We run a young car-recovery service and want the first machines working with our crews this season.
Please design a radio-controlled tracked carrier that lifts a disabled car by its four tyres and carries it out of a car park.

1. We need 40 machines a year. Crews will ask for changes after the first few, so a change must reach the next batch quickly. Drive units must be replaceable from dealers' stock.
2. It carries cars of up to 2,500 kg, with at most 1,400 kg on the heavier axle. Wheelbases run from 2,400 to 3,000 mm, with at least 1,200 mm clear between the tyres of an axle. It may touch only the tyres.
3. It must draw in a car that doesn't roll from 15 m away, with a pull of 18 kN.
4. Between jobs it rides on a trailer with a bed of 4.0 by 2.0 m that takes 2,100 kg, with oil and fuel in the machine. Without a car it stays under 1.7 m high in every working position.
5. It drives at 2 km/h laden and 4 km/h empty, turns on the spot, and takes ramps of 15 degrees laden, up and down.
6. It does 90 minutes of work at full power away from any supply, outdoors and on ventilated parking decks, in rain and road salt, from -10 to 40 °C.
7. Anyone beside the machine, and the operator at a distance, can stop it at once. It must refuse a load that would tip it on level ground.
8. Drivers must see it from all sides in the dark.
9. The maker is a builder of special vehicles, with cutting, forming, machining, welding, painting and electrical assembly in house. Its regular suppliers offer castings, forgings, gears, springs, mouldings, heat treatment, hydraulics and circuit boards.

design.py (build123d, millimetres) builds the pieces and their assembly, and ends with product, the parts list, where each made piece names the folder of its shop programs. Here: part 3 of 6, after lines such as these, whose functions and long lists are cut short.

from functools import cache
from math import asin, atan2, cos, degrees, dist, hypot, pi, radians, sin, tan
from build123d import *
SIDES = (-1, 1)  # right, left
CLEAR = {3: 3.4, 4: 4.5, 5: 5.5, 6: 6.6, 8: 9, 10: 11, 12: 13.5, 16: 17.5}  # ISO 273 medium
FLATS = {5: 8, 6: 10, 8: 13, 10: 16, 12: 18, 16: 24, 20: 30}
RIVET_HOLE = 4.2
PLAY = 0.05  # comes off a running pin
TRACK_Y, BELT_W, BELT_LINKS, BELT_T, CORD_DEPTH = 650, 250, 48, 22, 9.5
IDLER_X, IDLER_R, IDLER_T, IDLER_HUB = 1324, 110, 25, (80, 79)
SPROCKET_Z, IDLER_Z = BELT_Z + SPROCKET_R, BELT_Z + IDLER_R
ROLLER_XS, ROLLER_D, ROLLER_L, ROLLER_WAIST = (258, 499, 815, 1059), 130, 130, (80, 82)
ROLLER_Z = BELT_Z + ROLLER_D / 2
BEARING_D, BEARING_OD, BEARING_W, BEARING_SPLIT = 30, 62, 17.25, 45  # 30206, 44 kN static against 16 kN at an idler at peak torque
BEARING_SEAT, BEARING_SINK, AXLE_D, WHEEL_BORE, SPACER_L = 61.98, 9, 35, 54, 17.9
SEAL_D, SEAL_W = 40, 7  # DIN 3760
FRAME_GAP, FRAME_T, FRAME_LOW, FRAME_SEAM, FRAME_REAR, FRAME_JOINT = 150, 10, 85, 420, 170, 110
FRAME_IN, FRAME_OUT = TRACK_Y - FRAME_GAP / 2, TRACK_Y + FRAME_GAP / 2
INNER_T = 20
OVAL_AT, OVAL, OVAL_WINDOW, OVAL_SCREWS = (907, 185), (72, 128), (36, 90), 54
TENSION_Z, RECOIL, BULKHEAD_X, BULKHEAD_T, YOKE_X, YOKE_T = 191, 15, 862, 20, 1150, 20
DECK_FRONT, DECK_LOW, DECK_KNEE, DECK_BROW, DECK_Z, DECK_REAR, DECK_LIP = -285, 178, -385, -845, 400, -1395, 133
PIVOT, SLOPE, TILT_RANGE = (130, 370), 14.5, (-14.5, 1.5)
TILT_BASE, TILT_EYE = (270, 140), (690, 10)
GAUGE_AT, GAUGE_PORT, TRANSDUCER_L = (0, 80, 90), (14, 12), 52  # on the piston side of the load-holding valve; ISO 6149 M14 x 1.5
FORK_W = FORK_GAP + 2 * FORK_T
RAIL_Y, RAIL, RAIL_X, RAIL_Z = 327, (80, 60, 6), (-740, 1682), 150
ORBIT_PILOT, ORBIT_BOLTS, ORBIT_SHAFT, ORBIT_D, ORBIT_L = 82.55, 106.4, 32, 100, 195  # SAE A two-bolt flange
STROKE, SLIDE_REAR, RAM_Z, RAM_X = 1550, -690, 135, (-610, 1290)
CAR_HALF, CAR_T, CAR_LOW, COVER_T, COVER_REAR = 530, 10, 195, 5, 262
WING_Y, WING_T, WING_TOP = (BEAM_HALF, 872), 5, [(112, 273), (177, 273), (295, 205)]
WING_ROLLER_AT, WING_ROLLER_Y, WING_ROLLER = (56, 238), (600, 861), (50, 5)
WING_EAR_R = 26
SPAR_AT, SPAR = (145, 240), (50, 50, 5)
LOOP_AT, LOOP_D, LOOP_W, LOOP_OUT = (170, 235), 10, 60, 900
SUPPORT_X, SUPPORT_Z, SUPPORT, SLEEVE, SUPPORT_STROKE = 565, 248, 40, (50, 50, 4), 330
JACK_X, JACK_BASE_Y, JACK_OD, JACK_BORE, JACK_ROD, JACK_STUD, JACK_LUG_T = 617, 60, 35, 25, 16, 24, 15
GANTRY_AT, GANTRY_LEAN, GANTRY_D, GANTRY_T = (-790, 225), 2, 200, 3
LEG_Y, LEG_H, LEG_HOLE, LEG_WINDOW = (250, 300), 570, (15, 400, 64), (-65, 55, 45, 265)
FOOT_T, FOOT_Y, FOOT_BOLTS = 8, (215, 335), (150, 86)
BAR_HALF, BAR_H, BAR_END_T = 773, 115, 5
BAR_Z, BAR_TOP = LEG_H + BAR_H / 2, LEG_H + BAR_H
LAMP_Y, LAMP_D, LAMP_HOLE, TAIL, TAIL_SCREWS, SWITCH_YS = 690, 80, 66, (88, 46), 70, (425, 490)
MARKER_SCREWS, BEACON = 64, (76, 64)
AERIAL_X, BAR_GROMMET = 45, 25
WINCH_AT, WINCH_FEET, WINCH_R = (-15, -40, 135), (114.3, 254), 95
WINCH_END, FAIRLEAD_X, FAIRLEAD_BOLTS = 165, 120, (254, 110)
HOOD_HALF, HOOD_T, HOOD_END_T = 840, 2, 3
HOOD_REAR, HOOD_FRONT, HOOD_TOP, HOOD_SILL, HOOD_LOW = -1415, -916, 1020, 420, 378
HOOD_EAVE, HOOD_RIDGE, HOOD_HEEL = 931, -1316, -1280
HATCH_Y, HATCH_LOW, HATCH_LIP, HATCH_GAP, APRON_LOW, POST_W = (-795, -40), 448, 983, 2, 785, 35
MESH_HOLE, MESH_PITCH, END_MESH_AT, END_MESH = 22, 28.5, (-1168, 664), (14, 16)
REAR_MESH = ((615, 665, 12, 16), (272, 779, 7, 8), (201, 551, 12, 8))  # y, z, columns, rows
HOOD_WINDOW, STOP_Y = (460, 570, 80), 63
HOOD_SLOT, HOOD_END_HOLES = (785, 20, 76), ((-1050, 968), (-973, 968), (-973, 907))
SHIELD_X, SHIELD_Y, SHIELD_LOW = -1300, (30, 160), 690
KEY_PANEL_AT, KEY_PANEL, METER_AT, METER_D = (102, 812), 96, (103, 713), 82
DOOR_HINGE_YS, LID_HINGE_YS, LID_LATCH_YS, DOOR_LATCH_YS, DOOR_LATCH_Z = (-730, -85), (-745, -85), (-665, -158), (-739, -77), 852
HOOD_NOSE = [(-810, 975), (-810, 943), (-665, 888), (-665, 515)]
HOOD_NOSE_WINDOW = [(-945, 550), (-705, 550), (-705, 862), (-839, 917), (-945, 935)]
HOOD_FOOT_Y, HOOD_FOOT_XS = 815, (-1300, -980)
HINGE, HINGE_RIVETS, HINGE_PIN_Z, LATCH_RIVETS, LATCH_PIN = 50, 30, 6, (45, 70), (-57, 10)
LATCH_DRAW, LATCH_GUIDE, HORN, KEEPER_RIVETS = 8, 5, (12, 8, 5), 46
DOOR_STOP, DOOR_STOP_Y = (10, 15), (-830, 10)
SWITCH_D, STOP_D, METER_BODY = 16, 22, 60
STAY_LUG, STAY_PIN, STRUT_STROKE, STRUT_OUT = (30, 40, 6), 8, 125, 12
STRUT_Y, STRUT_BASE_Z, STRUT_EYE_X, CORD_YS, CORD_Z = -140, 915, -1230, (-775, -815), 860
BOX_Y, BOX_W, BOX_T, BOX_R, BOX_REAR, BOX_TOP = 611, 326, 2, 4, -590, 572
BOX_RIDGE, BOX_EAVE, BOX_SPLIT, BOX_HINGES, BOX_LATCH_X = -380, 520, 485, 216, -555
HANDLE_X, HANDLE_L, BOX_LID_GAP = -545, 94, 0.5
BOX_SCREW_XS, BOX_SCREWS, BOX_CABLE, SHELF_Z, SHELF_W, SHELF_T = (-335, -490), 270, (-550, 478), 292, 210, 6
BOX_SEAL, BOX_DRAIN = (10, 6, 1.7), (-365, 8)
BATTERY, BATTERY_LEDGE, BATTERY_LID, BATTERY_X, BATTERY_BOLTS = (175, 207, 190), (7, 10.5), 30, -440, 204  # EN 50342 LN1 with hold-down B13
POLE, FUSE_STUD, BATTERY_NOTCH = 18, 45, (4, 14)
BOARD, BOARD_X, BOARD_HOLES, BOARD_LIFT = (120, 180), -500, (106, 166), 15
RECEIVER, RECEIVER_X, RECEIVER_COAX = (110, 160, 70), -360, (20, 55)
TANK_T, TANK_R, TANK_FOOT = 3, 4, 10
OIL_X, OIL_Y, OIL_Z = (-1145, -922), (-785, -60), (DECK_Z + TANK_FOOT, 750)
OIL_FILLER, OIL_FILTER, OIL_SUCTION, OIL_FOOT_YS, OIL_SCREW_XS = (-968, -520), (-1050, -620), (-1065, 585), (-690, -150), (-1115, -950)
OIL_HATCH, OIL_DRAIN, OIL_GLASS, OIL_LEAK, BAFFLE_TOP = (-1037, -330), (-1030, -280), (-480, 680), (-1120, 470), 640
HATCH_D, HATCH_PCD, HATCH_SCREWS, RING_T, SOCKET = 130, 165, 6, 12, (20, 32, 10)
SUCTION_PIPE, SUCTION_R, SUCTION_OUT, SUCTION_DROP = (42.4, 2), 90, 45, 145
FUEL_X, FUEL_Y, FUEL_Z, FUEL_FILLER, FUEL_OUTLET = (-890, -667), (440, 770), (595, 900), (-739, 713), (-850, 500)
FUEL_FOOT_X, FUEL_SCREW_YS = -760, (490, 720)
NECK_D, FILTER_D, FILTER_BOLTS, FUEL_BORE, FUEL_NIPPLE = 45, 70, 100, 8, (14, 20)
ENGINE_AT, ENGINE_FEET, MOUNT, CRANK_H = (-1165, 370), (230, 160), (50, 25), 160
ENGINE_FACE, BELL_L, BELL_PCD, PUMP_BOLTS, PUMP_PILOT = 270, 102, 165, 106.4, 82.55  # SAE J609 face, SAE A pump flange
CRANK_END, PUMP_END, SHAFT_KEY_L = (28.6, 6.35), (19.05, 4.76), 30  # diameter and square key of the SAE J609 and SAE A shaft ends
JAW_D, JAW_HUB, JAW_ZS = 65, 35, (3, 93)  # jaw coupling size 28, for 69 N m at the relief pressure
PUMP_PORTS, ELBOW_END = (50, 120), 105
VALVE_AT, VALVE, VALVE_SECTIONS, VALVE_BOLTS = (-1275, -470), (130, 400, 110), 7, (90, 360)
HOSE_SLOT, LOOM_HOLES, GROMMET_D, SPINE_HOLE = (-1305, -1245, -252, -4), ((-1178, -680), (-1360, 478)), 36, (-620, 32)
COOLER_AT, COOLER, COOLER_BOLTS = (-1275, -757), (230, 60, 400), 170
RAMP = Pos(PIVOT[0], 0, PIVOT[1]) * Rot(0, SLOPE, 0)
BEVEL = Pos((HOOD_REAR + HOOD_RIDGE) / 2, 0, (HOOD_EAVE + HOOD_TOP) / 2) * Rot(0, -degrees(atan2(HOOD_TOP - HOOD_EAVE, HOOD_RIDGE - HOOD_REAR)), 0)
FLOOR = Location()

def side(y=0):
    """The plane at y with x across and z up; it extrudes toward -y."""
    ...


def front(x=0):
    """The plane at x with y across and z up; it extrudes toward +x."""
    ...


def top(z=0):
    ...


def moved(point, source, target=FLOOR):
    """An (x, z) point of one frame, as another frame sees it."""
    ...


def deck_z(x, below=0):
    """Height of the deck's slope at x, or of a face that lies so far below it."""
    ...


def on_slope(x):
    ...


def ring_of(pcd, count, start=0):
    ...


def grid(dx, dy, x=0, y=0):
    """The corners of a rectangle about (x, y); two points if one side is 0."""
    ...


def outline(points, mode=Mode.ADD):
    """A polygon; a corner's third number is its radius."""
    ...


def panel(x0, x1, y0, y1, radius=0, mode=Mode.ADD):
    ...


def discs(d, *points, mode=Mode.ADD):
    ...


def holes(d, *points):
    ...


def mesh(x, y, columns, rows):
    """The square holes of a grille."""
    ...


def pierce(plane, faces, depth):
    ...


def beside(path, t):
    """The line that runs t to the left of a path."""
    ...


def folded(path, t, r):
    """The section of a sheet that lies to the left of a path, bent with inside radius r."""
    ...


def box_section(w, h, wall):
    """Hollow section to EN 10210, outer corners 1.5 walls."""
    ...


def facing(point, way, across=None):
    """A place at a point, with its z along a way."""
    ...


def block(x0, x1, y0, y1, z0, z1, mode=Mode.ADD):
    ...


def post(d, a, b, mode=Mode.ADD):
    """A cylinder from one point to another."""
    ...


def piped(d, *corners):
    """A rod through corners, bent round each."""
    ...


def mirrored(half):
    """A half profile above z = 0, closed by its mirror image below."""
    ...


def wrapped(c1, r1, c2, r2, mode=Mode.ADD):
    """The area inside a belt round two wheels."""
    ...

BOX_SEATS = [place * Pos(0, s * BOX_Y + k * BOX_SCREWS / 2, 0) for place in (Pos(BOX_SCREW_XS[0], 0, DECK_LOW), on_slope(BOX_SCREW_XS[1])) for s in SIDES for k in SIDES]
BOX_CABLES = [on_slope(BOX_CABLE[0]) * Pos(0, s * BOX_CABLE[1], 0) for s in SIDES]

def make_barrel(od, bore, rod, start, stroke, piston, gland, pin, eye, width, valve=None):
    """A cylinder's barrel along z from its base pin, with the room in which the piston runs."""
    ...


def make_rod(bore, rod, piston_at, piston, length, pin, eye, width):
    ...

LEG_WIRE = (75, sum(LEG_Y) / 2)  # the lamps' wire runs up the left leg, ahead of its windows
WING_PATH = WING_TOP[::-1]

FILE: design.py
def make_wing_plate():
    with BuildPart() as wing:
        with BuildSketch(side()):
            folded(WING_PATH, WING_T, 6)
        extrude(amount=(WING_Y[1] - WING_Y[0]) / 2, both=True)
    return wing.part


def wing_section():
    tip, crest, rear = beside(WING_PATH, WING_T)
    outline([(rear[0], WING_ROLLER_AT[1] - WING_EAR_R), (tip[0] - 8, tip[1]), tip, (*crest, 6), rear])


def make_wing_root():
    with BuildPart() as root:
        with BuildSketch(side()):
            wing_section()
        extrude(amount=CAR_T / 2, both=True)
    return root.part


def make_wing_cheek():
    with BuildPart() as cheek:
        with BuildSketch(side()):
            wing_section()
            wrapped(WING_ROLLER_AT, WING_EAR_R, (SPAR_AT[0] - 15, SPAR_AT[1]), WING_EAR_R)
            holes(CLEAR[16], WING_ROLLER_AT)
        extrude(amount=CAR_T / 2, both=True)
    return cheek.part


def make_wing_ear():
    (x, z), end = WING_ROLLER_AT, SPAR_AT[0] - SPAR[0] / 2
    with BuildPart() as ear:
        with BuildSketch(side()):
            outline([(end, SPAR_AT[1] + 22), (x - WING_EAR_R, z + WING_EAR_R, 24), (x - WING_EAR_R, z - WING_EAR_R, 24), (end, SPAR_AT[1] - 22)])
            holes(CLEAR[16], WING_ROLLER_AT)
        extrude(amount=CAR_T / 2, both=True)
    return ear.part


def make_wing_spar():
    with BuildPart() as spar:
        with BuildSketch(side()):
            box_section(*SPAR)
        extrude(amount=(WING_Y[1] - WING_Y[0]) / 2 - CAR_T, both=True)
    return spar.part


LOOP_H, LOOP_R = LOOP_OUT - WING_Y[1] - LOOP_D / 2, 15


def make_strap_loop():
    with BuildPart() as loop:
        with BuildLine(Plane.XZ):
            FilletPolyline((-LOOP_W / 2, 0), (-LOOP_W / 2, LOOP_H), (LOOP_W / 2, LOOP_H), (LOOP_W / 2, 0), radius=LOOP_R)
        with BuildSketch():
            discs(LOOP_D, (-LOOP_W / 2, 0))
        sweep()
    return loop.part


def make_support_bar():
    with BuildPart() as bar:
        with BuildSketch(side()):
            RectangleRounded(SUPPORT, SUPPORT, SLEEVE[2])  # round-edged bar, which clears the corners of the sleeve's bore
        extrude(amount=(CAR_HALF - 4) / 2, both=True)
    return bar.part


def make_support_end():
    with BuildPart() as plate:
        with BuildSketch(side()):
            panel(SUPPORT_X - 26, JACK_X + 24, SUPPORT_Z - 26, SUPPORT_Z + 26, 6)
            holes(CLEAR[12], (JACK_X, SUPPORT_Z))
        extrude(amount=4, both=True)
    return plate.part


# Gantry and winch


def window(x0, x1, z0, z1):
    outline([(x0 + 22, z0), (x1, z0, 5), (x1, z1, 5), (x0, z1, 5), (x0, z0 + 22)])


def make_leg(sight_hole, hand):
    """A channel that opens toward the winch; y = 0 is its back."""
    half, depth = GANTRY_D / 2, -hand * (LEG_Y[1] - LEG_Y[0])
    with BuildPart() as leg:
        with BuildSketch(top(FOOT_T)):
            folded([(half, depth), (half, 0), (-half, 0), (-half, depth)][::hand], GANTRY_T, 4)
        extrude(amount=LEG_H - FOOT_T)
        with BuildSketch(side()):
            window(*LEG_WINDOW)
            if sight_hole:
                discs(LEG_HOLE[2], LEG_HOLE[:2])
        extrude(amount=GANTRY_T, both=True, mode=Mode.SUBTRACT)
    return leg.part


def make_right_leg():
    return make_leg(True, -1)


def make_left_leg():
    return make_leg(False, 1)


def make_leg_foot():
    with BuildPart() as foot:
        with BuildSketch():
            RectangleRounded(GANTRY_D, FOOT_Y[1] - FOOT_Y[0], 6)
            holes(CLEAR[10], *grid(*FOOT_BOLTS))
            holes(18, (LEG_WIRE[0], 0))
        extrude(amount=FOOT_T)
    return foot.part


def make_light_bar():
    half, high = GANTRY_D / 2, BAR_TOP - GANTRY_T
    with BuildPart() as bar:
        with BuildSketch(side()):
            folded([(-half, high), (-half, LEG_H), (half, LEG_H), (half, high)], GANTRY_T, 4)
        extrude(amount=BAR_HALF, both=True)
        with BuildSketch(front(half)):
            discs(LAMP_HOLE, *grid(2 * LAMP_Y, 0, 0, BAR_Z))
        extrude(amount=-GANTRY_T, mode=Mode.SUBTRACT)
        with BuildSketch(front(-half)):
            discs(20, *grid(2 * LAMP_Y, 0, 0, BAR_Z))
            discs(3, *(p for s in SIDES for p in grid(TAIL_SCREWS, 0, s * LAMP_Y, BAR_Z)))
            discs(SWITCH_D, *((y, BAR_Z) for y in SWITCH_YS))
        extrude(amount=GANTRY_T, mode=Mode.SUBTRACT)
        with BuildSketch(top(LEG_H)):
            discs(BAR_GROMMET, LEG_WIRE)
            discs(SWITCH_D, (AERIAL_X, 0))
        extrude(amount=GANTRY_T, mode=Mode.SUBTRACT)
    return bar.part


def make_light_bar_top():
    """Flat, so that the whole beacon stands above the bar."""
    with BuildPart() as lid:
        with BuildSketch(top(BAR_TOP)):
            Rectangle(GANTRY_D, 2 * BAR_HALF)
            holes(CLEAR[10], (0, 0), (0, 24))
        extrude(amount=-GANTRY_T)
    return lid.part


def make_light_bar_end():
    half, low, high = GANTRY_D / 2 - GANTRY_T, LEG_H + GANTRY_T, BAR_TOP - GANTRY_T
    with BuildPart() as cap:
        with BuildSketch(side()):
            outline([(-half, low, 4), (half, low, 4), (half, high), (-half, high)])
            holes(12, (0, BAR_Z))
            holes(5, *grid(0, MARKER_SCREWS, 0, BAR_Z))
        extrude(amount=BAR_END_T / 2, both=True)
    return cap.part


def make_work_lamp():
    with BuildPart() as lamp:
        with BuildSketch(Plane.XZ):
            outline([(0, -35), (24, -35), (LAMP_HOLE / 2 - 1, -12), (LAMP_HOLE / 2 + 1.5, -GANTRY_T), (LAMP_HOLE / 2, -GANTRY_T), (LAMP_HOLE / 2, 0), (LAMP_D / 2, 0), (LAMP_D / 2 - 1, 4), (34, 4), (34, 1), (0, 1)])
        revolve()
    return lamp.part


def make_work_lamp_lens():
    with BuildPart() as lens:
        with BuildSketch(Plane.XZ):
            outline([(0, 1), (34, 1), (34, 4), (22, 6.5), (0, 7)])
        revolve()
    return lens.part


def make_tail_lamp():
    with BuildPart() as lamp:
        with BuildSketch():
            RectangleRounded(*TAIL, 6)
            holes(CLEAR[3], *grid(TAIL_SCREWS, 0))
        extrude(amount=7)
        post(14, (0, 0, 0), (0, 0, -12))
    return lamp.part


def make_beacon():
    d, h = BEACON
    with BuildPart() as beacon:
        with BuildSketch(Plane.XZ):
            outline([(0, -14), (5, -14), (5, 0), (d / 2, 0), (d / 2, 10), (d / 2 - 9, h, 5), (0, h)])
        revolve()
    return beacon.part


def make_aerial():
    with BuildPart() as aerial:
        with BuildSketch(Plane.XZ):
            outline([(0, -12), (SWITCH_D / 2, -12), (SWITCH_D / 2, 0), (25, 0), (22, 24, 8), (0, 24)])
        revolve()
    return aerial.part


def make_marker_stalk():
    with BuildPart() as stalk:
        with BuildSketch():
            RectangleRounded(40, MARKER_SCREWS + 22, 6)
            holes(CLEAR[5], *grid(0, MARKER_SCREWS))
        extrude(amount=9)
        block(-16, 16, -16, 16, 9, 30)
        post(54, (-24, 0, 42), (24, 0, 42))
    return stalk.part


def make_marker_lens():
    with BuildPart() as lens:
        with BuildSketch(Plane.XZ):
            outline([(0, 0), (23, 0), (21, 18, 12), (0, 20)])
        revolve()
    return lens.part


def make_panel_switch(head, height, neck):
    """For a round panel hole to IEC 60947-5-1, with its contact block behind."""
    with BuildPart() as switch:
        with BuildSketch(Plane.XZ):
            outline([(0, -35), (neck / 2 - 1, -35), (neck / 2 - 1, -14), (neck / 2, -14), (neck / 2, 0), (15, 0), (15, height * 0.55), (head / 2, height * 0.55), (head / 2, height, height * 0.3), (0, height)])
        revolve()
    return switch.part


WINCH_MOTOR_SCREWS, SUN_D = ring_of(ORBIT_BOLTS, 2, 45), 32


def make_winch_frame():
    """About the drum's axis: two end housings on feet, tied by four bars."""
    z = WINCH_AT[2]
    with BuildPart() as frame:
        with BuildSketch(side(WINCH_END), side(60 - WINCH_END)):
            Circle(WINCH_R - 8)
            outline([(-WINCH_R, -z), (FAIRLEAD_X, -z), (FAIRLEAD_X, 68), (40, WINCH_R - 20), (-WINCH_R, 50)])
        extrude(amount=60)
        for x, h in ((-WINCH_R + 10, 44), (-WINCH_R + 10, -z + 35), (FAIRLEAD_X - 15, 55), (FAIRLEAD_X - 15, -z + 35)):
            post(14, (x, -WINCH_END + 10, h), (x, WINCH_END - 10, h))
        post(130, (0, WINCH_END, 0), (0, WINCH_END + 45, 0))  # planetary gear
        post(120, (0, WINCH_END + 45, 0), (0, WINCH_END + 100, 0))  # brake
        post(14, (0, WINCH_END + 75, 0), (0, WINCH_END + 75, 85))  # free-spool clutch
        for x, h in ring_of(104, 8):
            post(13, (x, WINCH_END + 100, h), (x, WINCH_END + 110, h))  # screws of the brake's cover
        post(50.1, (0, 30 - WINCH_END, 0), (0, WINCH_END - 30, 0), Mode.SUBTRACT)
        for x, y in grid(*WINCH_FEET):
            post(10, (x, y, -z), (x, y, 22 - z), Mode.SUBTRACT)
        for y, h in grid(*FAIRLEAD_BOLTS):
            post(10, (FAIRLEAD_X, y, h), (FAIRLEAD_X - 20, y, h), Mode.SUBTRACT)
        post(SUN_D + 0.1, (0, -WINCH_END, 0), (0, 0, 0), Mode.SUBTRACT)
        for x, h in WINCH_MOTOR_SCREWS:
            post(10, (x, -WINCH_END, h), (x, 22 - WINCH_END, h), Mode.SUBTRACT)
    return frame.part


def make_winch_drum():
    """With its 20 m of 8 mm rope wound on."""
    end = WINCH_END - 60.2
    with BuildPart() as drum:
        with BuildSketch(Plane.XZ):
            outline(mirrored([(62, end - 8), (WINCH_R - 10, end - 8), (WINCH_R - 10, end), (25, end), (25, end + 30), (SUN_D / 2 + PLAY, end + 30)]))
        revolve()
    return drum.part


def make_winch_sun_shaft():
    """From the motor's face through the drum to the planets; the splines are drawn as a hexagon"""
    with BuildPart() as shaft:
        post(SUN_D, (0, 0, -0.2), (0, 0, 30.2 - 2 * WINCH_END))
        with BuildSketch():
            RegularPolygon(10.05, 6, major_radius=False)
        extrude(amount=-30, mode=Mode.SUBTRACT)
    return shaft.part


def make_winch_motor_shaft():
    with BuildPart() as shaft:
        with BuildSketch():
            RegularPolygon(10, 6, major_radius=False)
        extrude(amount=-30)
        post(25, (0, 0, 0), (0, 0, 59.9))
    return shaft.part


def make_winch_motor():
    with BuildPart() as motor:
        with BuildSketch():
            for screw in WINCH_MOTOR_SCREWS:
                wrapped((0, 0), 40, screw, 11)
            holes(CLEAR[10], *WINCH_MOTOR_SCREWS)
        extrude(amount=12)
        post(74, (0, 0, 12), (0, 0, 135))
        for x, y in ring_of(52, 6):
            post(10, (x, y, 135), (x, y, 140))
        block(-28, 28, 25, 105, 13, 85)  # load-holding valve with the ports
        post(25 + PLAY, (0, 0, 0), (0, 0, 60), Mode.SUBTRACT)
    return motor.part


def make_fairlead():
    half, high = FAIRLEAD_BOLTS[0] / 2, FAIRLEAD_BOLTS[1] / 2
    with BuildPart() as fairlead:
        with BuildSketch(front()):
            RectangleRounded(2 * half + 30, 2 * high + 40, 8)
            RectangleRounded(2 * half - 70, 60, 8, mode=Mode.SUBTRACT)
            holes(CLEAR[10], *grid(*FAIRLEAD_BOLTS))
        extrude(amount=6)
        for s in SIDES:
            block(6, 50, s * (half - 28) - 3, s * (half - 28) + 3, -high, high)
            block(6, 88, s * (half - 42) - 20, s * (half - 42) + 20, high + 8, high + 14)
            block(6, 88, s * (half - 42) - 20, s * (half - 42) + 20, -high - 14, -high - 8)
            post(38, (28, 28 - half, s * 29), (28, half - 28, s * 29))
            post(36, (69, s * (half - 42), -high - 10), (69, s * (half - 42), high + 10))
    return fairlead.part


def make_winch_tie_plate():
    """Across the rear of both end housings, drawn with its bolts' heads."""
    with BuildPart() as plate:
        with BuildSketch(front(-WINCH_R)):
            panel(10 - WINCH_END, WINCH_END - 10, -15, 48, 5)
        extrude(amount=-6)
        with BuildSketch(front(-WINCH_R - 6)):
            with Locations(*grid(2 * WINCH_END - 60, 34, 0, 16)):
                RegularPolygon(FLATS[10] / 2, 6, major_radius=False)
            discs(10, *grid(WINCH_END, 0, 0, 33))
        extrude(amount=-6)
    return plate.part


def make_rope_presser():
    """A sprung plate that keeps the rope on the drum; it clips over the front upper tie bar."""
    with BuildPart() as presser:
        with BuildSketch(side()):
            folded([(FAIRLEAD_X - 15, 65), (40, 92), (-35, 92)], 3, 20)
            discs(24, (FAIRLEAD_X - 15, 55))
            holes(14, (FAIRLEAD_X - 15, 55))
        extrude(amount=70, both=True)
    return presser.part


# Hood

HOOD_PATH = [(HOOD_FRONT, HOOD_TOP), (HOOD_RIDGE, HOOD_TOP), (HOOD_REAR, HOOD_EAVE), (HOOD_REAR, HOOD_SILL)]
HOOD_IN = HOOD_HALF - HOOD_END_T
HATCH_SPLIT = HOOD_EAVE - 20


def hinge_holes(ys, z, leaf):
    """Rivet holes of one leaf (1 the upper, -1 the lower) of hinges along a seam at height z."""
    return [(y + s * HINGE_RIVETS / 2, z + leaf * HINGE_RIVETS / 2) for y in ys for s in SIDES]


def make_hood_shell():
    with BuildPart() as shell:
        with BuildSketch(side()):
            folded(HOOD_PATH, HOOD_T, 3)
        extrude(amount=HOOD_IN, both=True)
        block(HOOD_REAR - 1, HOOD_FRONT + 1, *HATCH_Y, HATCH_LOW, HOOD_TOP + 1, Mode.SUBTRACT)
        with BuildSketch(Plane(BEVEL)):
            y, length, width = HOOD_WINDOW
            panel(-width / 2, width / 2, y - length / 2, y + length / 2, 18)
            y, length, width = HOOD_SLOT
            panel(-width / 2, width / 2, y - length / 2, y + length / 2, 4)
            discs(STOP_D + 0.4, (0, STOP_Y))
        extrude(amount=-HOOD_T, mode=Mode.SUBTRACT)
        with BuildSketch(front(HOOD_REAR)):
            discs(50, KEY_PANEL_AT)
            discs(METER_BODY + 0.5, METER_AT)
            discs(RIVET_HOLE, *hinge_holes(DOOR_HINGE_YS, HATCH_LOW + HATCH_GAP / 2, -1), *grid(KEY_PANEL - 16, KEY_PANEL - 16, *KEY_PANEL_AT))
        extrude(amount=HOOD_T, mode=Mode.SUBTRACT)
        pierce(front(HOOD_REAR), [hole for field in REAR_MESH for hole in mesh(*field)], HOOD_T)
    return shell.part


def make_heat_shield():
    """It walls the key switch, the meter and the stop button off from the silencer."""
    _, ridge, eave, _ = beside(HOOD_PATH, HOOD_T)
    with BuildPart() as shield:
        with BuildSketch(top(SHIELD_LOW)):
            folded([(SHIELD_X, SHIELD_Y[0]), (SHIELD_X, SHIELD_Y[1]), (eave[0], SHIELD_Y[1])], HOOD_T, 3)
        extrude(amount=ridge[1] - SHIELD_LOW)
        with BuildSketch(side()):
            outline([(SHIELD_X, SHIELD_LOW), (SHIELD_X, ridge[1]), (*ridge, 6), (*eave, 6), (eave[0], SHIELD_LOW)])
        extrude(amount=-SHIELD_Y[1], mode=Mode.INTERSECT)
    return shield.part


def make_hood_lid():
    with BuildPart() as lid:
        with BuildSketch(side(HATCH_Y[1] - HATCH_GAP)):
            folded([(HOOD_FRONT, HATCH_LIP + HATCH_GAP / 2), *HOOD_PATH[:3], (HOOD_REAR, HATCH_SPLIT + HATCH_GAP / 2)], HOOD_T, 3)
        extrude(amount=HATCH_Y[1] - HATCH_Y[0] - 2 * HATCH_GAP)
        with BuildSketch(front(HOOD_FRONT)):
            discs(RIVET_HOLE, *hinge_holes(LID_HINGE_YS, HATCH_LIP, 1))
        extrude(amount=-HOOD_T, mode=Mode.SUBTRACT)
        with BuildSketch(Plane(BEVEL)):
            discs(RIVET_HOLE, *(p for y in LID_LATCH_YS for p in grid(0, KEEPER_RIVETS, KEEPER_X + 12, y)))
        extrude(amount=-HOOD_T, mode=Mode.SUBTRACT)
    return lid.part


KEEPER_X = -25
LATCH_TOPS = [*((y, HOOD_EAVE + 16.5) for y in LID_LATCH_YS), *((y, DOOR_LATCH_Z + 45) for y in DOOR_LATCH_YS)]


def make_hood_door():
    with BuildPart() as door:
        with BuildSketch(front(HOOD_REAR)):
            panel(HATCH_Y[0] + HATCH_GAP, HATCH_Y[1] - HATCH_GAP, HATCH_LOW + HATCH_GAP, HATCH_SPLIT - HATCH_GAP / 2, 3)
            holes(RIVET_HOLE, *hinge_holes(DOOR_HINGE_YS, HATCH_LOW + HATCH_GAP / 2, 1), *((y, z - drop) for y, z in LATCH_TOPS for drop in LATCH_RIVETS))
            for y, z in LATCH_TOPS[2:]:
                panel(y - HORN[0] / 2 - 2, y + HORN[0] / 2 + 2, z - HORN[1] - 4, HOOD_EAVE, 2, Mode.SUBTRACT)  # for the catches
        extrude(amount=HOOD_T)
    return door.part


def make_door_stop():
    """A bar across the hatch: the door shuts against it, and it carries the catches of the door's latches."""
    with BuildPart() as bar:
        with BuildSketch(side(DOOR_STOP_Y[1])):
            panel(0, DOOR_STOP[0], -DOOR_STOP[1], 0)
        extrude(amount=DOOR_STOP_Y[1] - DOOR_STOP_Y[0])
    return bar.part


def make_hood_front():
    high, lip = HOOD_TOP - HOOD_T, HATCH_LIP - HATCH_GAP / 2
    with BuildPart() as plate:
        with BuildSketch(front(HOOD_FRONT)):
            outline([(-HOOD_IN, DECK_Z + 10), (POST_W - HOOD_IN, DECK_Z + 10), (POST_W - HOOD_IN, APRON_LOW, 5), (HATCH_Y[1] + POST_W, APRON_LOW, 5), (HATCH_Y[1] + POST_W, high - 45, 5), (HOOD_IN, high - 45),
                     (HOOD_IN, high), (HATCH_Y[1], high), (HATCH_Y[1], lip), (HATCH_Y[0], lip), (HATCH_Y[0], high), (-HOOD_IN, high)])
            holes(RIVET_HOLE, *hinge_holes(LID_HINGE_YS, HATCH_LIP, -1))
        extrude(amount=-HOOD_T)
    return plate.part


def make_hood_end(nose):
    with BuildPart() as end:
        with BuildSketch(side()):
            outline([HOOD_PATH[0], (*HOOD_PATH[1], 5), (*HOOD_PATH[2], 5), HOOD_PATH[3], (HOOD_HEEL, HOOD_LOW), (HOOD_FRONT, HOOD_LOW), *([(HOOD_FRONT, 470), *HOOD_NOSE[::-1]] if nose else [])])
            if nose:
                outline([(*p, 10) for p in HOOD_NOSE_WINDOW], Mode.SUBTRACT)
            else:
                holes(6, *HOOD_END_HOLES)
        extrude(amount=HOOD_END_T / 2, both=True)
        pierce(side(HOOD_END_T), mesh(*END_MESH_AT, *END_MESH), 2 * HOOD_END_T)
    return end.part


def make_right_hood_end():
    return make_hood_end(False)


def make_left_hood_end():
    return make_hood_end(True)


def make_hood_foot():
    half = HOOD_IN - HOOD_FOOT_Y
    with BuildPart() as foot:
        with BuildSketch():
            panel(HOOD_FOOT_XS[0] - 30, HOOD_FOOT_XS[1] + 30, -half, half)
            holes(8, *((x, 0) for x in HOOD_FOOT_XS))
        extrude(amount=TANK_FOOT)
    return foot.part


def make_hinge_leaf(leaf):
    """The lower leaf (-1) has the outer knuckles and the pin, the upper (1) the middle knuckle."""
    half, middle = HINGE / 2, HINGE / 6
    knuckles = [(-middle + 0.1, middle - 0.1)] if leaf > 0 else [(-half, -middle), (middle, half)]
    with BuildPart() as hinge:
        with BuildSketch():
            outline([(-half, leaf * 6), (half, leaf * 6), (half, leaf * half, 5), (-half, leaf * half, 5)])
            holes(RIVET_HOLE, *grid(HINGE_RIVETS, 0, 0, leaf * HINGE_RIVETS / 2))
            for x0, x1 in knuckles:
                panel(x0, x1, leaf, leaf * 6)
        extrude(amount=4)
        for x0, x1 in knuckles:
            post(11, (x0, 0, HINGE_PIN_Z), (x1, 0, HINGE_PIN_Z))
        post(5 + PLAY * (leaf > 0), (-middle, 0, HINGE_PIN_Z), (middle, 0, HINGE_PIN_Z), Mode.SUBTRACT if leaf > 0 else Mode.ADD)
    return hinge.part


def make_latch():
    """Shut, with the top of its claw at y = 0: the base, and the lever lying past centre on it"""
    y, z = LATCH_PIN
    with BuildPart() as latch:
        with BuildSketch():
            panel(-14, 14, -82, -36, 4)
            holes(RIVET_HOLE, *((0, -drop) for drop in LATCH_RIVETS))
        extrude(amount=2)
        for s in SIDES:
            block(s * 12.5 - 1.5, s * 12.5 + 1.5, -68, -46, 2, 16)
            block(s * 12.5 - 1.5, s * 12.5 + 1.5, -95, -60, 13, 16)
        block(-14, 14, -98, -86, 13, 16)
        post(4, (-14, y, z), (14, y, z))
    return latch.part


def make_box_claw():
    y, z = LATCH_PIN
    with BuildPart() as claw:
        for s in SIDES:
            block(s * 9 - 1.9, s * 9 + 1.9, y, 0, z - 2, z + 2)
        post(9, (-10.9, y, z), (10.9, y, z))
        post(4 + PLAY, (-11, y, z), (11, y, z), Mode.SUBTRACT)
        block(-10.9, 10.9, 0, 4, -8, z + 2)
    return claw.part


def make_hood_latch():
    y, z = LATCH_PIN
    with BuildPart() as latch:
        add(make_latch())
        post(4, (-14, y + LATCH_GUIDE, z), (14, y + LATCH_GUIDE, z))
    return latch.part


def make_hood_claw():
    """A loop whose bar lies behind the lip of a horn. The lever's draw, which lifts it over that lip, is drawn as a slide"""
    y, z = LATCH_PIN
    slot = (y + LATCH_GUIDE, z), (y - LATCH_DRAW, z)
    with BuildPart() as claw:
        with BuildSketch(front(7.1), front(-10.9)):
            panel(y, 4, z - 2, z + 2)
            wrapped(slot[0], 4.5, slot[1], 4.5)
            wrapped(slot[0], 2 + PLAY / 2, slot[1], 2 + PLAY / 2, Mode.SUBTRACT)
        extrude(amount=3.8)
        block(-10.9, 10.9, 0, 4, z - 2, z + 2)
    return claw.part


def latch_horn(root):
    """As (height, distance from the wall) about the top of a latch: under the claw's bar, with a lip outside it."""
    (_, depth, lip), z = HORN, LATCH_PIN[1] + 2.3
    return [(-depth, root), (0, root), (0, z), (lip, z), (lip, z + 4), (3 - depth, z + 4), (-depth, z)]


def make_door_catch():
    with BuildPart() as catch:
        with BuildSketch(front()):
            outline(latch_horn(-HOOD_T))
        extrude(amount=HORN[0] / 2, both=True)
    return catch.part


def make_latch_keeper():
    """A wedge on the lid's bevel, which brings its horn into the line of the claw."""
    top_z, out, frame = LATCH_TOPS[0][1], 4, BEVEL * Pos(KEEPER_X, 0, 0)
    seen = lambda height, distance: moved((HOOD_REAR - distance, top_z + height), FLOOR, frame)
    with BuildPart() as keeper:
        with BuildSketch():
            panel(-22, 40, -KEEPER_RIVETS / 2 - 7, KEEPER_RIVETS / 2 + 7, 3)
            holes(RIVET_HOLE, *grid(0, KEEPER_RIVETS, 12))
        extrude(amount=2)
        with BuildSketch(side()):
            outline([(-22, 2), (40, 2), (*seen(moved((40, 2), frame)[1] - top_z, out), 3), seen(-HORN[1], out)])
        extrude(amount=16, both=True)
        with BuildSketch(side()):
            outline([seen(*p) for p in latch_horn(out - 1)])
        extrude(amount=HORN[0] / 2, both=True)
    return keeper.part


def make_stay_lug():
    """Its foot lies on x = 0."""
    reach, foot, t = STAY_LUG
    with BuildPart() as lug:
        with BuildSketch():
            outline([(0, -foot / 2), (reach + 10, -9, 8), (reach + 10, 9, 8), (0, foot / 2)])
            holes(6, (reach, 0))
        extrude(amount=-t)
    return lug.part


def make_shoulder_screw():
    with BuildPart() as screw:
        with BuildSketch(Plane.XZ):
            outline([(0, -9.5), (3, -9.5), (3, 0), (STAY_PIN / 2, 0), (STAY_PIN / 2, 10), (6.5, 10), (6.5, 15.5), (0, 15.5)])
        revolve()
        with BuildSketch(top(15.5)):
            RegularPolygon(2, 6, major_radius=False)
        extrude(amount=-3.3, mode=Mode.SUBTRACT)
    return screw.part


STRUT_BASE, STRUT_EYE = (HOOD_FRONT - HOOD_T - STAY_LUG[0], STRUT_BASE_Z), (STRUT_EYE_X, HOOD_TOP - HOOD_T - STAY_LUG[0])


def make_strut_barrel():
    return make_barrel(18, 15, 8, 15, STRUT_STROKE, 10, 12, STAY_PIN + 0.1, 16, 9.6)


def make_strut_rod():
    return make_rod(15, 8, 30 + STRUT_OUT, 10, dist(STRUT_BASE, STRUT_EYE), STAY_PIN + 0.1, 16, 9.6)


def make_key_panel():
    with BuildPart() as plate:
        with BuildSketch():
            RectangleRounded(KEY_PANEL, KEY_PANEL, 6)
            holes(RIVET_HOLE, *grid(KEY_PANEL - 16, KEY_PANEL - 16))
        extrude(amount=4)
        post(44, (0, 0, -35), (0, 0, 7))
        block(-2, 2, -12, 12, 7, 22)
    return plate.part


def make_hour_meter():
    with BuildPart() as meter:
        with BuildSketch(Plane.XZ):
            outline([(0, -30), (METER_BODY / 2, -30), (METER_BODY / 2, 0), (METER_D / 2, 0), (METER_D / 2 - 2, 5), (METER_D / 2 - 7, 5), (METER_D / 2 - 7, 3), (0, 3)])
        revolve()
    return meter.part


# Side boxes

BOX_PATH = [(BOX_REAR, BOX_TOP - BOX_T), (BOX_REAR, deck_z(BOX_REAR)), (DECK_KNEE, DECK_LOW), (DECK_FRONT, DECK_LOW), (DECK_FRONT, BOX_SPLIT - 1)]
BOX_LID_PATH = [(DECK_FRONT, BOX_SPLIT + 1), (DECK_FRONT, BOX_EAVE), (BOX_RIDGE, BOX_TOP), (BOX_REAR, BOX_TOP)]


def make_box_shell(s):
    with BuildPart() as shell:
        with BuildSketch(side()):
            folded(BOX_PATH[1:], BOX_T, BOX_R)
        extrude(amount=BOX_W / 2, both=True)
        with Locations(*(Pos(0, -BOX_Y, 0) * seat for seat in BOX_SEATS if seat.position.Y > 0)):
            Cylinder(CLEAR[6] / 2, 3 * BOX_T, mode=Mode.SUBTRACT)
        with Locations(Pos(0, -s * BOX_Y, 0) * BOX_CABLES[s > 0]):
            Cylinder(GROMMET_D / 2, 3 * BOX_T, mode=Mode.SUBTRACT)
        with Locations((BOX_DRAIN[0], 0, DECK_LOW)):
            Cylinder(BOX_DRAIN[1] / 2, 3 * BOX_T, mode=Mode.SUBTRACT)
        with BuildSketch(front(DECK_FRONT)):
            discs(RIVET_HOLE, *hinge_holes((-BOX_HINGES / 2, BOX_HINGES / 2), BOX_SPLIT, -1))
        extrude(amount=-BOX_T, mode=Mode.SUBTRACT)
    return shell.part


def make_box_back():
    with BuildPart() as back:
        with BuildSketch(front(BOX_REAR)):
            panel(-BOX_W / 2, BOX_W / 2, beside(BOX_PATH[1:], BOX_T)[0][1], BOX_PATH[0][1])
        extrude(amount=BOX_T)
    return back.part


def make_right_box_shell():
    return make_box_shell(-1)


def make_left_box_shell():
    return make_box_shell(1)


@cache
def make_grommet(grip, d=GROMMET_D):
    r = d / 2
    with BuildPart() as grommet:
        with BuildSketch(Plane.XZ):
            outline([(r - 4, 3), (r + 1.5, 3), (r + 1.5, 0), (r, 0), (r, -grip), (r + 1.5, -grip), (r, -grip - 3), (r - 4, -grip - 3)])
        revolve()
    return grommet.part


def make_box_lid():
    with BuildPart() as lid:
        with BuildSketch(side()):
            folded(BOX_LID_PATH, BOX_T, BOX_R)
        extrude(amount=BOX_W / 2, both=True)
        with BuildSketch(front(DECK_FRONT)):
            discs(RIVET_HOLE, *hinge_holes((-BOX_HINGES / 2, BOX_HINGES / 2), BOX_SPLIT, 1))
        extrude(amount=-BOX_T, mode=Mode.SUBTRACT)
        with BuildSketch(top(BOX_TOP)):
            discs(CLEAR[6], *grid(0, HANDLE_L, HANDLE_X))
        extrude(amount=-BOX_T, mode=Mode.SUBTRACT)
    return lid.part

def make_box_end():
    rear, heel, *low, _ = beside(BOX_PATH, BOX_T)
    _, *high, last = beside(BOX_LID_PATH, BOX_T + BOX_LID_GAP)
    with BuildPart() as end:
        with BuildSketch(side()):
            outline([(rear[0], last[1]), heel, *((*p, BOX_R) for p in low + high)])
            holes(RIVET_HOLE, *((BOX_LATCH_X, BOX_TOP - drop) for drop in LATCH_RIVETS))
        extrude(amount=BOX_T / 2, both=True)
    return end.part


def make_box_seal():
    """Foam round the box's rim and behind the slot at its hinges; the lid squeezes it by 28 per cent."""
    path, half = [(DECK_FRONT, BOX_SPLIT - 9), *BOX_LID_PATH[1:3], (BOX_REAR + BOX_T, BOX_TOP)], BOX_W / 2 - BOX_T
    width, t, squeeze = BOX_SEAL
    with BuildPart() as seal:
        with BuildSketch(side()):
            folded(beside(path, BOX_T - squeeze), t, 1)
        extrude(amount=half, both=True)
        block(BOX_REAR + BOX_T + width, DECK_FRONT, width - half, half - width, BOX_SPLIT + 9, BOX_TOP, Mode.SUBTRACT)
    return seal.part


def make_shelf(screws):
    with BuildPart() as shelf:
        with BuildSketch():
            panel(BOX_REAR + BOX_T, DECK_FRONT - BOX_T, -SHELF_W / 2, SHELF_W / 2)
            for d, points in screws:
                holes(d, *points)
        extrude(amount=-SHELF_T)
    return shelf.part


BOARD_POSTS = [*grid(*BOARD_HOLES), *grid(BOARD_HOLES[0], 0, 0, -8), (8, 22)]
RECEIVER_SCREWS = grid(0, RECEIVER[1] + 20, RECEIVER_X)


def make_battery_shelf():
    return make_shelf([(6, grid(BATTERY_BOLTS, 0, BATTERY_X))])


def make_control_shelf():
    return make_shelf([(4, [(BOARD_X + x, y) for x, y in BOARD_POSTS]), (5, RECEIVER_SCREWS)])


def make_handle():
    with BuildPart() as handle:
        with BuildSketch(front()):
            outline([(-HANDLE_L / 2 - 7, 0), (HANDLE_L / 2 + 7, 0), (HANDLE_L / 2 + 7, 45, 18), (-HANDLE_L / 2 - 7, 45, 18)])
            outline([(-HANDLE_L / 2 + 7, 0), (HANDLE_L / 2 - 7, 0), (HANDLE_L / 2 - 7, 33, 7), (-HANDLE_L / 2 + 7, 33, 7)], Mode.SUBTRACT)
        extrude(amount=8, both=True)
        for x, y in grid(0, HANDLE_L):
            post(6, (x, y, 0), (x, y, 14), Mode.SUBTRACT)
    return handle.part


BATTERY_CASE = [size - 2 * BATTERY_LEDGE[0] for size in BATTERY[:2]]
BATTERY_POLES = grid(0, BATTERY[1] - 50, -BATTERY[0] / 2 + 25)


def make_battery():
    with BuildPart() as battery:
        with BuildSketch():
            RectangleRounded(*BATTERY[:2], 6)
            with Locations(*grid(BATTERY[0] - BATTERY_NOTCH[0], 0)):
                Rectangle(*BATTERY_NOTCH, mode=Mode.SUBTRACT)
        extrude(amount=BATTERY_LEDGE[1])
        with BuildSketch():
            RectangleRounded(*BATTERY_CASE, 6)
        extrude(amount=BATTERY[2])
        with BuildSketch(top(BATTERY[2])):
            RectangleRounded(*BATTERY[:2], 6)
        extrude(amount=-BATTERY_LID)
        with BuildSketch(top(BATTERY[2])):
            discs(POLE, *BATTERY_POLES)
        extrude(amount=POLE)
    return battery.part


def make_battery_fuse():
    """A pole clamp that carries the fuse and the lead's stud."""
    with BuildPart() as fuse:
        with BuildSketch(top(2)):
            wrapped((0, 0), POLE / 2 + 5, (FUSE_STUD, 0), 12)
            holes(POLE, (0, 0))
        extrude(amount=14)
        post(14, (FUSE_STUD, 0, 2), (FUSE_STUD, 0, POLE))
    return fuse.part


BATTERY_CLAMP_H = 16


def make_battery_clamp():
    """It stands on its heel, so that its bolt, at x = 0, draws its nose down on the battery's ledge; its tongue lies in the ledge's notch."""
    ledge, high, (deep, wide) = (BATTERY[0] - BATTERY_BOLTS) / 2 + 0.2, BATTERY_LEDGE[1], BATTERY_NOTCH
    with BuildPart() as clamp:
        with BuildSketch(side()):
            outline([(ledge, 1), (7, 1), (7, 0), (13, 0), (13, BATTERY_CLAMP_H, 3), (ledge - BATTERY_LEDGE[0], BATTERY_CLAMP_H, 2), (ledge - BATTERY_LEDGE[0], high), (ledge, high)])
        extrude(amount=40, both=True)
        block(ledge - deep, ledge, 0.2 - wide / 2, wide / 2 - 0.2, 1, high)
        post(CLEAR[6], (0, 0, 0), (0, 0, BATTERY_CLAMP_H), Mode.SUBTRACT)
    return clamp.part


def make_driver_board():
    with BuildPart() as board:
        with BuildSketch():
            Rectangle(*BOARD)
            holes(4.3, *BOARD_POSTS)
        extrude(amount=1.6)
    return board.part


def make_board_pillar():
    with BuildPart() as pillar:
        with BuildSketch():
            RegularPolygon(3.5, 6, major_radius=False)
        extrude(amount=BOARD_LIFT)
        post(4, (0, 0, 0), (0, 0, -6))
        post(4, (0, 0, BOARD_LIFT), (0, 0, BOARD_LIFT - 9), Mode.SUBTRACT)
    return pillar.part


def make_receiver():
    with BuildPart() as receiver:
        with BuildSketch():
            RectangleRounded(*RECEIVER[:2], 10)
        extrude(amount=RECEIVER[2])
        with BuildSketch():
            RectangleRounded(40, RECEIVER[1] + 36, 6)
            holes(CLEAR[5], *grid(0, RECEIVER[1] + 20))
        extrude(amount=4)
        post(12, (*RECEIVER_COAX, RECEIVER[2]), (*RECEIVER_COAX, RECEIVER[2] + 15))  # socket for the aerial's lead
        post(24, (-25, 0, RECEIVER[2]), (-25, 0, RECEIVER[2] + 20))  # keyed plug
    return receiver.part


# Power pack


def make_tank_half(xs, ys, zs, upper, openings):
    """Two walls of a tank in one sheet: top and front, or bottom and rear."""
    (x0, x1), (z0, z1), t = xs, zs, TANK_T
    with BuildPart() as half:
        with BuildSketch(side(ys[1] - t)):
            folded([(x1, z0 + t), (x1, z1), (x0, z1)] if upper else [(x0, z1 - t), (x0, z0), (x1, z0)], t, TANK_R)
        extrude(amount=ys[1] - ys[0] - 2 * t)
        for d, (x, y) in openings:
            post(d, (x, y, zs[upper] - t), (x, y, zs[upper] + t), Mode.SUBTRACT)
    return half.part


def make_oil_tank_top():
    return make_tank_half(OIL_X, OIL_Y, OIL_Z, True, [(NECK_D - 6, OIL_FILLER), (FILTER_D + 2, OIL_FILTER), (HATCH_D, OIL_HATCH)])


def make_oil_tank_bottom():
    with BuildPart() as bottom:
        add(make_tank_half(OIL_X, OIL_Y, OIL_Z, False, [(SOCKET[0] + 2, OIL_DRAIN)]))
        with BuildSketch(front(OIL_X[0])):
            discs(SOCKET[0] + 2, OIL_GLASS)
        extrude(amount=TANK_T, mode=Mode.SUBTRACT)
    return bottom.part


def make_fuel_tank_top():
    return make_tank_half(FUEL_X, FUEL_Y, FUEL_Z, True, [(NECK_D - 6, FUEL_FILLER)])


def make_fuel_tank_bottom():
    return make_tank_half(FUEL_X, FUEL_Y, FUEL_Z, False, [(FUEL_BORE, FUEL_OUTLET)])


def make_oil_tank_end(port=False):
    with BuildPart() as end:
        with BuildSketch(side()):
            panel(*OIL_X, *OIL_Z, 2)
            if port:
                holes(SUCTION_PIPE[0] + 0.4, OIL_SUCTION)
                holes(FUEL_BORE, OIL_LEAK)
        extrude(amount=TANK_T / 2, both=True)
    return end.part


def make_oil_tank_port_end():
    return make_oil_tank_end(True)


def make_oil_baffle():
    """Between return and suction, under the clean-out cover; its cut corners let both sides drain."""
    x0, x1, low, cut = OIL_X[0] + TANK_T, OIL_X[1] - TANK_T, OIL_Z[0] + TANK_T, 45
    with BuildPart() as baffle:
        with BuildSketch(side()):
            outline([(x0, BAFFLE_TOP), (x0, low + cut), (x0 + cut, low), (x1 - cut, low), (x1, low + cut), (x1, BAFFLE_TOP)])
        extrude(amount=TANK_T / 2, both=True)
    return baffle.part


SUCTION_IN = 20


def make_suction_pipe():
    """From the pump's hose through the tank's end at y = 0, and down to the floor; the oil runs at 0.9 m/s."""
    d, wall = SUCTION_PIPE
    with BuildPart() as pipe:
        with BuildLine(Plane.YZ):
            FilletPolyline((SUCTION_OUT, 0), (-SUCTION_IN - SUCTION_R, 0), (-SUCTION_IN - SUCTION_R, -SUCTION_DROP), radius=SUCTION_R)
        with BuildSketch(side(SUCTION_OUT)):
            Circle(d / 2)
            holes(d - 2 * wall, (0, 0))
        sweep()
    return pipe.part


def make_hatch_disc(bore, screw, t):
    with BuildPart() as disc:
        with BuildSketch():
            Circle(HATCH_PCD / 2 + 13)
            if bore:
                holes(bore, (0, 0))
            holes(screw, *ring_of(HATCH_PCD, HATCH_SCREWS))
        extrude(amount=t)
    return disc.part


def make_hatch_ring():
    return make_hatch_disc(HATCH_D, 8, RING_T)


def make_hatch_cover():
    return make_hatch_disc(0, CLEAR[8], 10)


def make_tank_plug(flats, height):
    with BuildPart() as plug:
        with BuildSketch():
            RegularPolygon(flats / 2, 6, major_radius=False)
        extrude(amount=height)
        post(SOCKET[0], (0, 0, 0), (0, 0, -SOCKET[2]))
    return plug.part


def make_oil_tank_foot():
    with BuildPart() as foot:
        with BuildSketch():
            panel(OIL_X[0] + 10, OIL_X[1], -20, 20)
            holes(8, *((x, 0) for x in OIL_SCREW_XS))
        extrude(amount=TANK_FOOT)
    return foot.part


def make_filter_ring():
    with BuildPart() as ring:
        with BuildSketch():
            Circle(FILTER_BOLTS / 2 + 14)
            holes(FILTER_D + 1, (0, 0))
            holes(8, *grid(0, FILTER_BOLTS))
        extrude(amount=RING_T)
    return ring.part


def make_return_filter():
    with BuildPart() as unit:
        with BuildSketch():
            Circle(FILTER_BOLTS / 2 + 12)
            holes(CLEAR[8], *grid(0, FILTER_BOLTS))
        extrude(amount=10)
        post(FILTER_D, (0, 0, -190), (0, 0, 70))
        post(34, (0, 0, 38), (-60, 0, 38))
    return unit.part


def make_fuel_tank_end():
    """It goes on down as the tank's leg."""
    (x0, x1), (z0, z1) = FUEL_X, FUEL_Z
    heel, toe = (moved((x, TANK_FOOT), on_slope(FUEL_FOOT_X)) for x in (-70, 70))
    with BuildPart() as end:
        with BuildSketch(side()):
            outline([(x0, z1, 2), (x0, z0), heel, toe, (x1, z0 - 100), (x1, z1, 2)])
        extrude(amount=TANK_T / 2, both=True)
    return end.part


def make_fuel_tank_brace():
    """Between the tank's legs, from its foot to its floor, against swaying."""
    with BuildPart() as brace:
        with BuildSketch(front(FUEL_FOOT_X)):
            panel(FUEL_Y[0] + TANK_T, FUEL_Y[1] - TANK_T, deck_z(FUEL_FOOT_X, -TANK_FOOT), FUEL_Z[0])
        extrude(amount=TANK_T)
    return brace.part


def make_fuel_cock():
    """It hangs on the tank's nipple, and is open only while the engine's relay is in."""
    d, length = FUEL_NIPPLE
    with BuildPart() as cock:
        block(-14, 14, -14, 14, 8, 50)
        post(10, (0, 0, 50), (0, 0, 68))  # hose tail
        post(28, (-14, 0, 34), (-50, 0, 34))  # coil
        post(d, (0, 0, 8), (0, 0, length), Mode.SUBTRACT)
        post(FUEL_BORE, (0, 0, length), (0, 0, 68), Mode.SUBTRACT)
    return cock.part


def make_fuel_tank_foot():
    with BuildPart() as foot:
        with BuildSketch():
            panel(-75, 75, FUEL_Y[0] - 5, FUEL_Y[1] + 5, 5)
            holes(8, *((x, y) for x in (-40, 40) for y in FUEL_SCREW_YS))
        extrude(amount=TANK_FOOT)
    return foot.part


def make_filler_cap():
    with BuildPart() as cap:
        with BuildSketch(Plane.XZ):
            outline([(NECK_D / 2, 8), (30, 8), (30, 30, 4), (0, 30), (0, 22), (NECK_D / 2, 22)])
        revolve()
    return cap.part


TAILPIPE = (-145, 210, 315), (-190, 250, 372)


def make_engine():
    """About the crankshaft, which runs along y from the bell housing's face at y = 0."""
    feet = grid(*ENGINE_FEET, 0, ENGINE_AT[1] - ENGINE_FACE)
    with BuildPart() as engine:
        with BuildSketch(side(260)):
            outline([(-95, -CRANK_H), (95, -CRANK_H), (125, 0, 40), (60, 110), (-60, 110), (-125, 0, 40)])
        extrude(amount=260)
        with BuildSketch(top(-CRANK_H)):
            panel(-ENGINE_FEET[0] / 2 - 20, ENGINE_FEET[0] / 2 + 20, feet[0][1] - 25, feet[-1][1] + 25, 12)
            holes(CLEAR[10], *feet)
        extrude(amount=15)
        for s in SIDES:
            bank = Pos(0, 130 + 15 * s, 0) * Rot(0, 45 * s, 0)
            with Locations(bank * Pos(0, 0, 165)):
                Box(90, 110, 190)
            with Locations(*(bank * Pos(0, 0, z) for z in range(135, 226, 15))):
                Box(124, 140, 5)  # cooling fins
        post(300, (0, 260, 10), (0, 370, 10))  # fan cowl
        post(170, (0, 370, 10), (0, 385, 10))
        block(-45, 45, 80, 200, 110, 260)  # carburettor
        post(130, (0, 20, 310), (0, 340, 310))  # air cleaner
        post(70, (150, 130, -50), (150, 270, -50))  # starter
        block(100, 150, 150, 260, -65, -35)
        block(135, 175, 300, 340, -10, 30)  # fuel pump
        post(110, (-105, -70, 215), (175, -70, 215))  # silencer
        for s in SIDES:
            piped(34, (s * 75, -70, 215), (s * 150, 30, 190), (s * 150, 100, 190))
        piped(36, (-80, -70, 235), (-145, -10, 315), *TAILPIPE)  # it blows out through the hood's window, away from the stop button
        post(32, TAILPIPE[1], tuple((a + b) / 2 for a, b in zip(*TAILPIPE)), Mode.SUBTRACT)
        for x, z in ring_of(BELL_PCD, 4, 45):
            post(10, (x, 0, z), (x, 22, z), Mode.SUBTRACT)
        post(CRANK_END[0] + PLAY, (0, 0, 0), (0, 250 + PLAY, 0), Mode.SUBTRACT)
    return engine.part


KEY_ZS = (JAW_ZS[0] + JAW_HUB / 2, JAW_ZS[1] - JAW_HUB / 2)


def keyseat(end, z, length, above=0):
    d, w = end
    block(-w / 2, w / 2, (d - w) / 2, (d + w) / 2 + above, z - length / 2, z + length / 2, Mode.SUBTRACT)


def make_keyed_shaft(end, z0, z1, key_z):
    with BuildPart() as shaft:
        post(end[0], (0, 0, z0), (0, 0, z1))
        chamfer(shaft.edges().filter_by(GeomType.CIRCLE), 1)
        keyseat(end, key_z, SHAFT_KEY_L)
    return shaft.part


def make_crankshaft():
    return make_keyed_shaft(CRANK_END, -250, JAW_ZS[0] + JAW_HUB, KEY_ZS[0])


def make_pump_shaft():
    return make_keyed_shaft(PUMP_END, JAW_ZS[1] - JAW_HUB, BELL_L + 140, KEY_ZS[1])


def make_shaft_key(w):
    with BuildPart() as key:
        Box(w, w, SHAFT_KEY_L)
    return key.part


def make_jaw_coupling():
    """Two keyed hubs, each 0.02 tight on its shaft, and the spider between their jaws, drawn as one piece"""
    with BuildPart() as coupling:
        post(JAW_D - 4, (0, 0, JAW_ZS[0]), (0, 0, JAW_ZS[1]))
        for end, z in zip((CRANK_END, PUMP_END), KEY_ZS):
            hub = (0, 0, z - JAW_HUB / 2), (0, 0, z + JAW_HUB / 2)
            post(JAW_D, *hub)
            post(end[0] - 0.02, *hub, Mode.SUBTRACT)
            keyseat(end, z, JAW_HUB, 0.2)
    return coupling.part


def make_engine_mount():
    with BuildPart() as mount:
        post(MOUNT[0], (0, 0, 0), (0, 0, MOUNT[1]))
        post(10, (0, 0, -18), (0, 0, MOUNT[1] + 27))
    return mount.part


def make_bell_housing():
    pilot = (PUMP_PILOT + PLAY) / 2
    with BuildPart() as bell:
        with BuildSketch(Plane.XZ):
            outline([(58, 0), (BELL_PCD / 2 + 14, 0), (BELL_PCD / 2 + 14, 12), (66, 12), (66, BELL_L), (pilot, BELL_L), (pilot, BELL_L - 28), (58, BELL_L - 40)])
        revolve()
        for x, y in ring_of(BELL_PCD, 4, 45):
            post(CLEAR[10], (x, y, 0), (x, y, 12), Mode.SUBTRACT)
        for x, y in grid(0, PUMP_BOLTS):
            post(10, (x, y, BELL_L), (x, y, BELL_L - 22), Mode.SUBTRACT)
    return bell.part


def make_pump():
    with BuildPart() as pump:
        with BuildSketch():
            for s in SIDES:
                wrapped((0, 0), 46, (0, s * PUMP_BOLTS / 2), 13)
            holes(CLEAR[10], *grid(0, PUMP_BOLTS))
        extrude(amount=13)
        with BuildSketch(top(13)):
            RectangleRounded(100, 78, 18)
        extrude(amount=140)
        for z in PUMP_PORTS:
            post(30, (0, 0, z), (-62, 0, z))  # pressure ports
        piped(SUCTION_PIPE[0], (0, 0, PUMP_PORTS[0]), (OIL_SUCTION[0] - ENGINE_AT[0], 0, PUMP_PORTS[0]), (OIL_SUCTION[0] - ENGINE_AT[0], 0, ELBOW_END))  # suction elbow
        post(PUMP_PILOT, (0, 0, 0), (0, 0, -6))
        post(PUMP_END[0] + PLAY, (0, 0, -6), (0, 0, 140 + PLAY), Mode.SUBTRACT)
    return pump.part


TWIN = (12, 7.5, 7.5)  # from the middle of a pair of hoses to each
VALVE_YS = [(k - (VALVE_SECTIONS - 1) / 2) * 44 for k in range(VALVE_SECTIONS)]


def make_valve_bank():
    w, length, h = VALVE
    with BuildPart() as bank:
        block(-w / 2, w / 2, -length / 2, length / 2, 0, h - 8)
        for y in VALVE_YS:
            block(-w / 2, w / 2, y - 21, y + 21, 0, h)
            post(38, (-w / 2 - 50, y, 50), (w / 2 + 50, y, 50))  # coils
            for s in SIDES:
                post(22, (s * TWIN[0], y + s * TWIN[1], h), (s * TWIN[0], y + s * TWIN[1], h + 14))  # ports A and B
        post(30, (35, -length / 2, 50), (35, -length / 2 - 14, 50))  # keyed plug for all coils
        for x, y in grid(*VALVE_BOLTS):
            post(8, (x, y, 0), (x, y, 18), Mode.SUBTRACT)
    return bank.part


def make_oil_cooler():
    w, t, h = COOLER
    with BuildPart() as cooler:
        block(-w / 2, w / 2, -t / 2, t / 2, 0, h)
        with Locations(*((0, -t / 2, z) for z in range(50, h - 40, 20))):
            Box(w - 20, 10, 10, mode=Mode.SUBTRACT)  # fin packs
        post(200, (0, t / 2, 270), (0, t / 2 + 30, 270))  # fan
        post(80, (0, t / 2 + 30, 270), (0, t / 2 + 55, 270))
        for x, y in grid(COOLER_BOLTS, 0):
            post(8, (x, y, 0), (x, y, 18), Mode.SUBTRACT)
    return cooler.part


# Placing and naming the copies

COPIES = {}


def put(name, piece, places):
    """The copies of a piece; their names are kept for the product's lists."""
    COPIES[name] = {f"{name}-{k}": place * piece for k, place in enumerate(places, 1)}
    return list(COPIES[name].values())


def one(x=0, y=0, z=0, frame=FLOOR):
    return [frame * Pos(x, y, z)]


def pair(x, y, z, frame=FLOOR):
    return [frame * Pos(x, s * y, z) for s in SIDES]


def forks(x, y, z, apart, frame=FLOOR):
    """Two plates on each side, their middles so far apart."""
    return [frame * Pos(x, s * (y + k * apart / 2), z) for s in SIDES for k in SIDES]


def outward(x, y, z, frame=FLOOR):
    """One on each side, with z pointing away from the middle."""
    return [frame * facing((x, s * y, z), (0, s, 0)) for s in SIDES]


def on(places, points, z=0):
    return [place * Pos(x, y, z) for place in places for x, y in points]


def ends(places, z):
    """At both ends of things that lie along their z, pointing away from their middles."""
    return [place * turn * Pos(0, 0, z) for place in places for turn in (Rot(0, 0, 0), Rot(180, 0, 0))]


def upside_down(places):
    return [place * Rot(180, 0, 0) for place in places]


def strut(a, b, y, frame=FLOOR):
    return frame * Plane((a[0], y, a[1]), (b[1] - a[1], 0, a[0] - b[0]), (b[0] - a[0], 0, b[1] - a[1])).location


def wall(x, y, z, way):
    """On an upright wall: z stands out of it, y points up."""
    return Plane((x, y, z), (-way[1], way[0], 0), (*way, 0)).location


ROLLERS = [place for x in ROLLER_XS for place in outward(x, TRACK_Y, ROLLER_Z)]
IDLERS = outward(IDLER_X, TRACK_Y, IDLER_Z)
WHEEL_BEARINGS = ends(ROLLERS, ROLLER_L / 2 - BEARING_SINK - BEARING_W) + ends(IDLERS, IDLER_HUB[1] / 2 - BEARING_SINK - BEARING_W)
WHEEL_SPACERS = on(WHEEL_BEARINGS, [(0, 0)], BEARING_W + SPACER_L / 2)
WHEEL_SEALS = on(WHEEL_BEARINGS, [(0, 0)], BEARING_W + BEARING_SINK - SEAL_W)
AXLE_ENDS = [roller * end for roller in ROLLERS for end in (Pos(0, 0, FRAME_GAP / 2 + FRAME_T), Rot(180, 0, 0) * Pos(0, 0, FRAME_GAP / 2 + INNER_T))]
GEARMOTORS = outward(0, FRAME_IN, SPROCKET_Z)
TENSIONERS = [facing((BULKHEAD_X + BULKHEAD_T, s * TRACK_Y, TENSION_Z), (1, 0, 0), (0, s, 0)) for s in SIDES]
OVALS = outward(OVAL_AT[0], FRAME_OUT + FRAME_T, OVAL_AT[1])
TILT_CYLINDERS = [strut(TILT_BASE, moved(TILT_EYE, RAMP), s * RAIL_Y) * Rot(0, 0, 90 + 90 * s) for s in SIDES]
GAUGES = [cylinder * facing(GAUGE_AT, (0, 0, -1)) for cylinder in TILT_CYLINDERS]
RAM = [strut((RAM_X[0], RAM_Z), (RAM_X[1], RAM_Z), 0, RAMP)]
JACKS = [RAMP * facing((JACK_X, s * JACK_BASE_Y, SUPPORT_Z), (0, s, 0)) for s in SIDES]
PIVOT_PINS = [pin * Rot(0, 0, turn) for (x, z), frame, turn in ((PIVOT, FLOOR, 180), (TILT_BASE, FLOOR, 0), (TILT_EYE, RAMP, 180)) for pin in outward(x, RAIL_Y + FORK_W / 2, z, frame)]
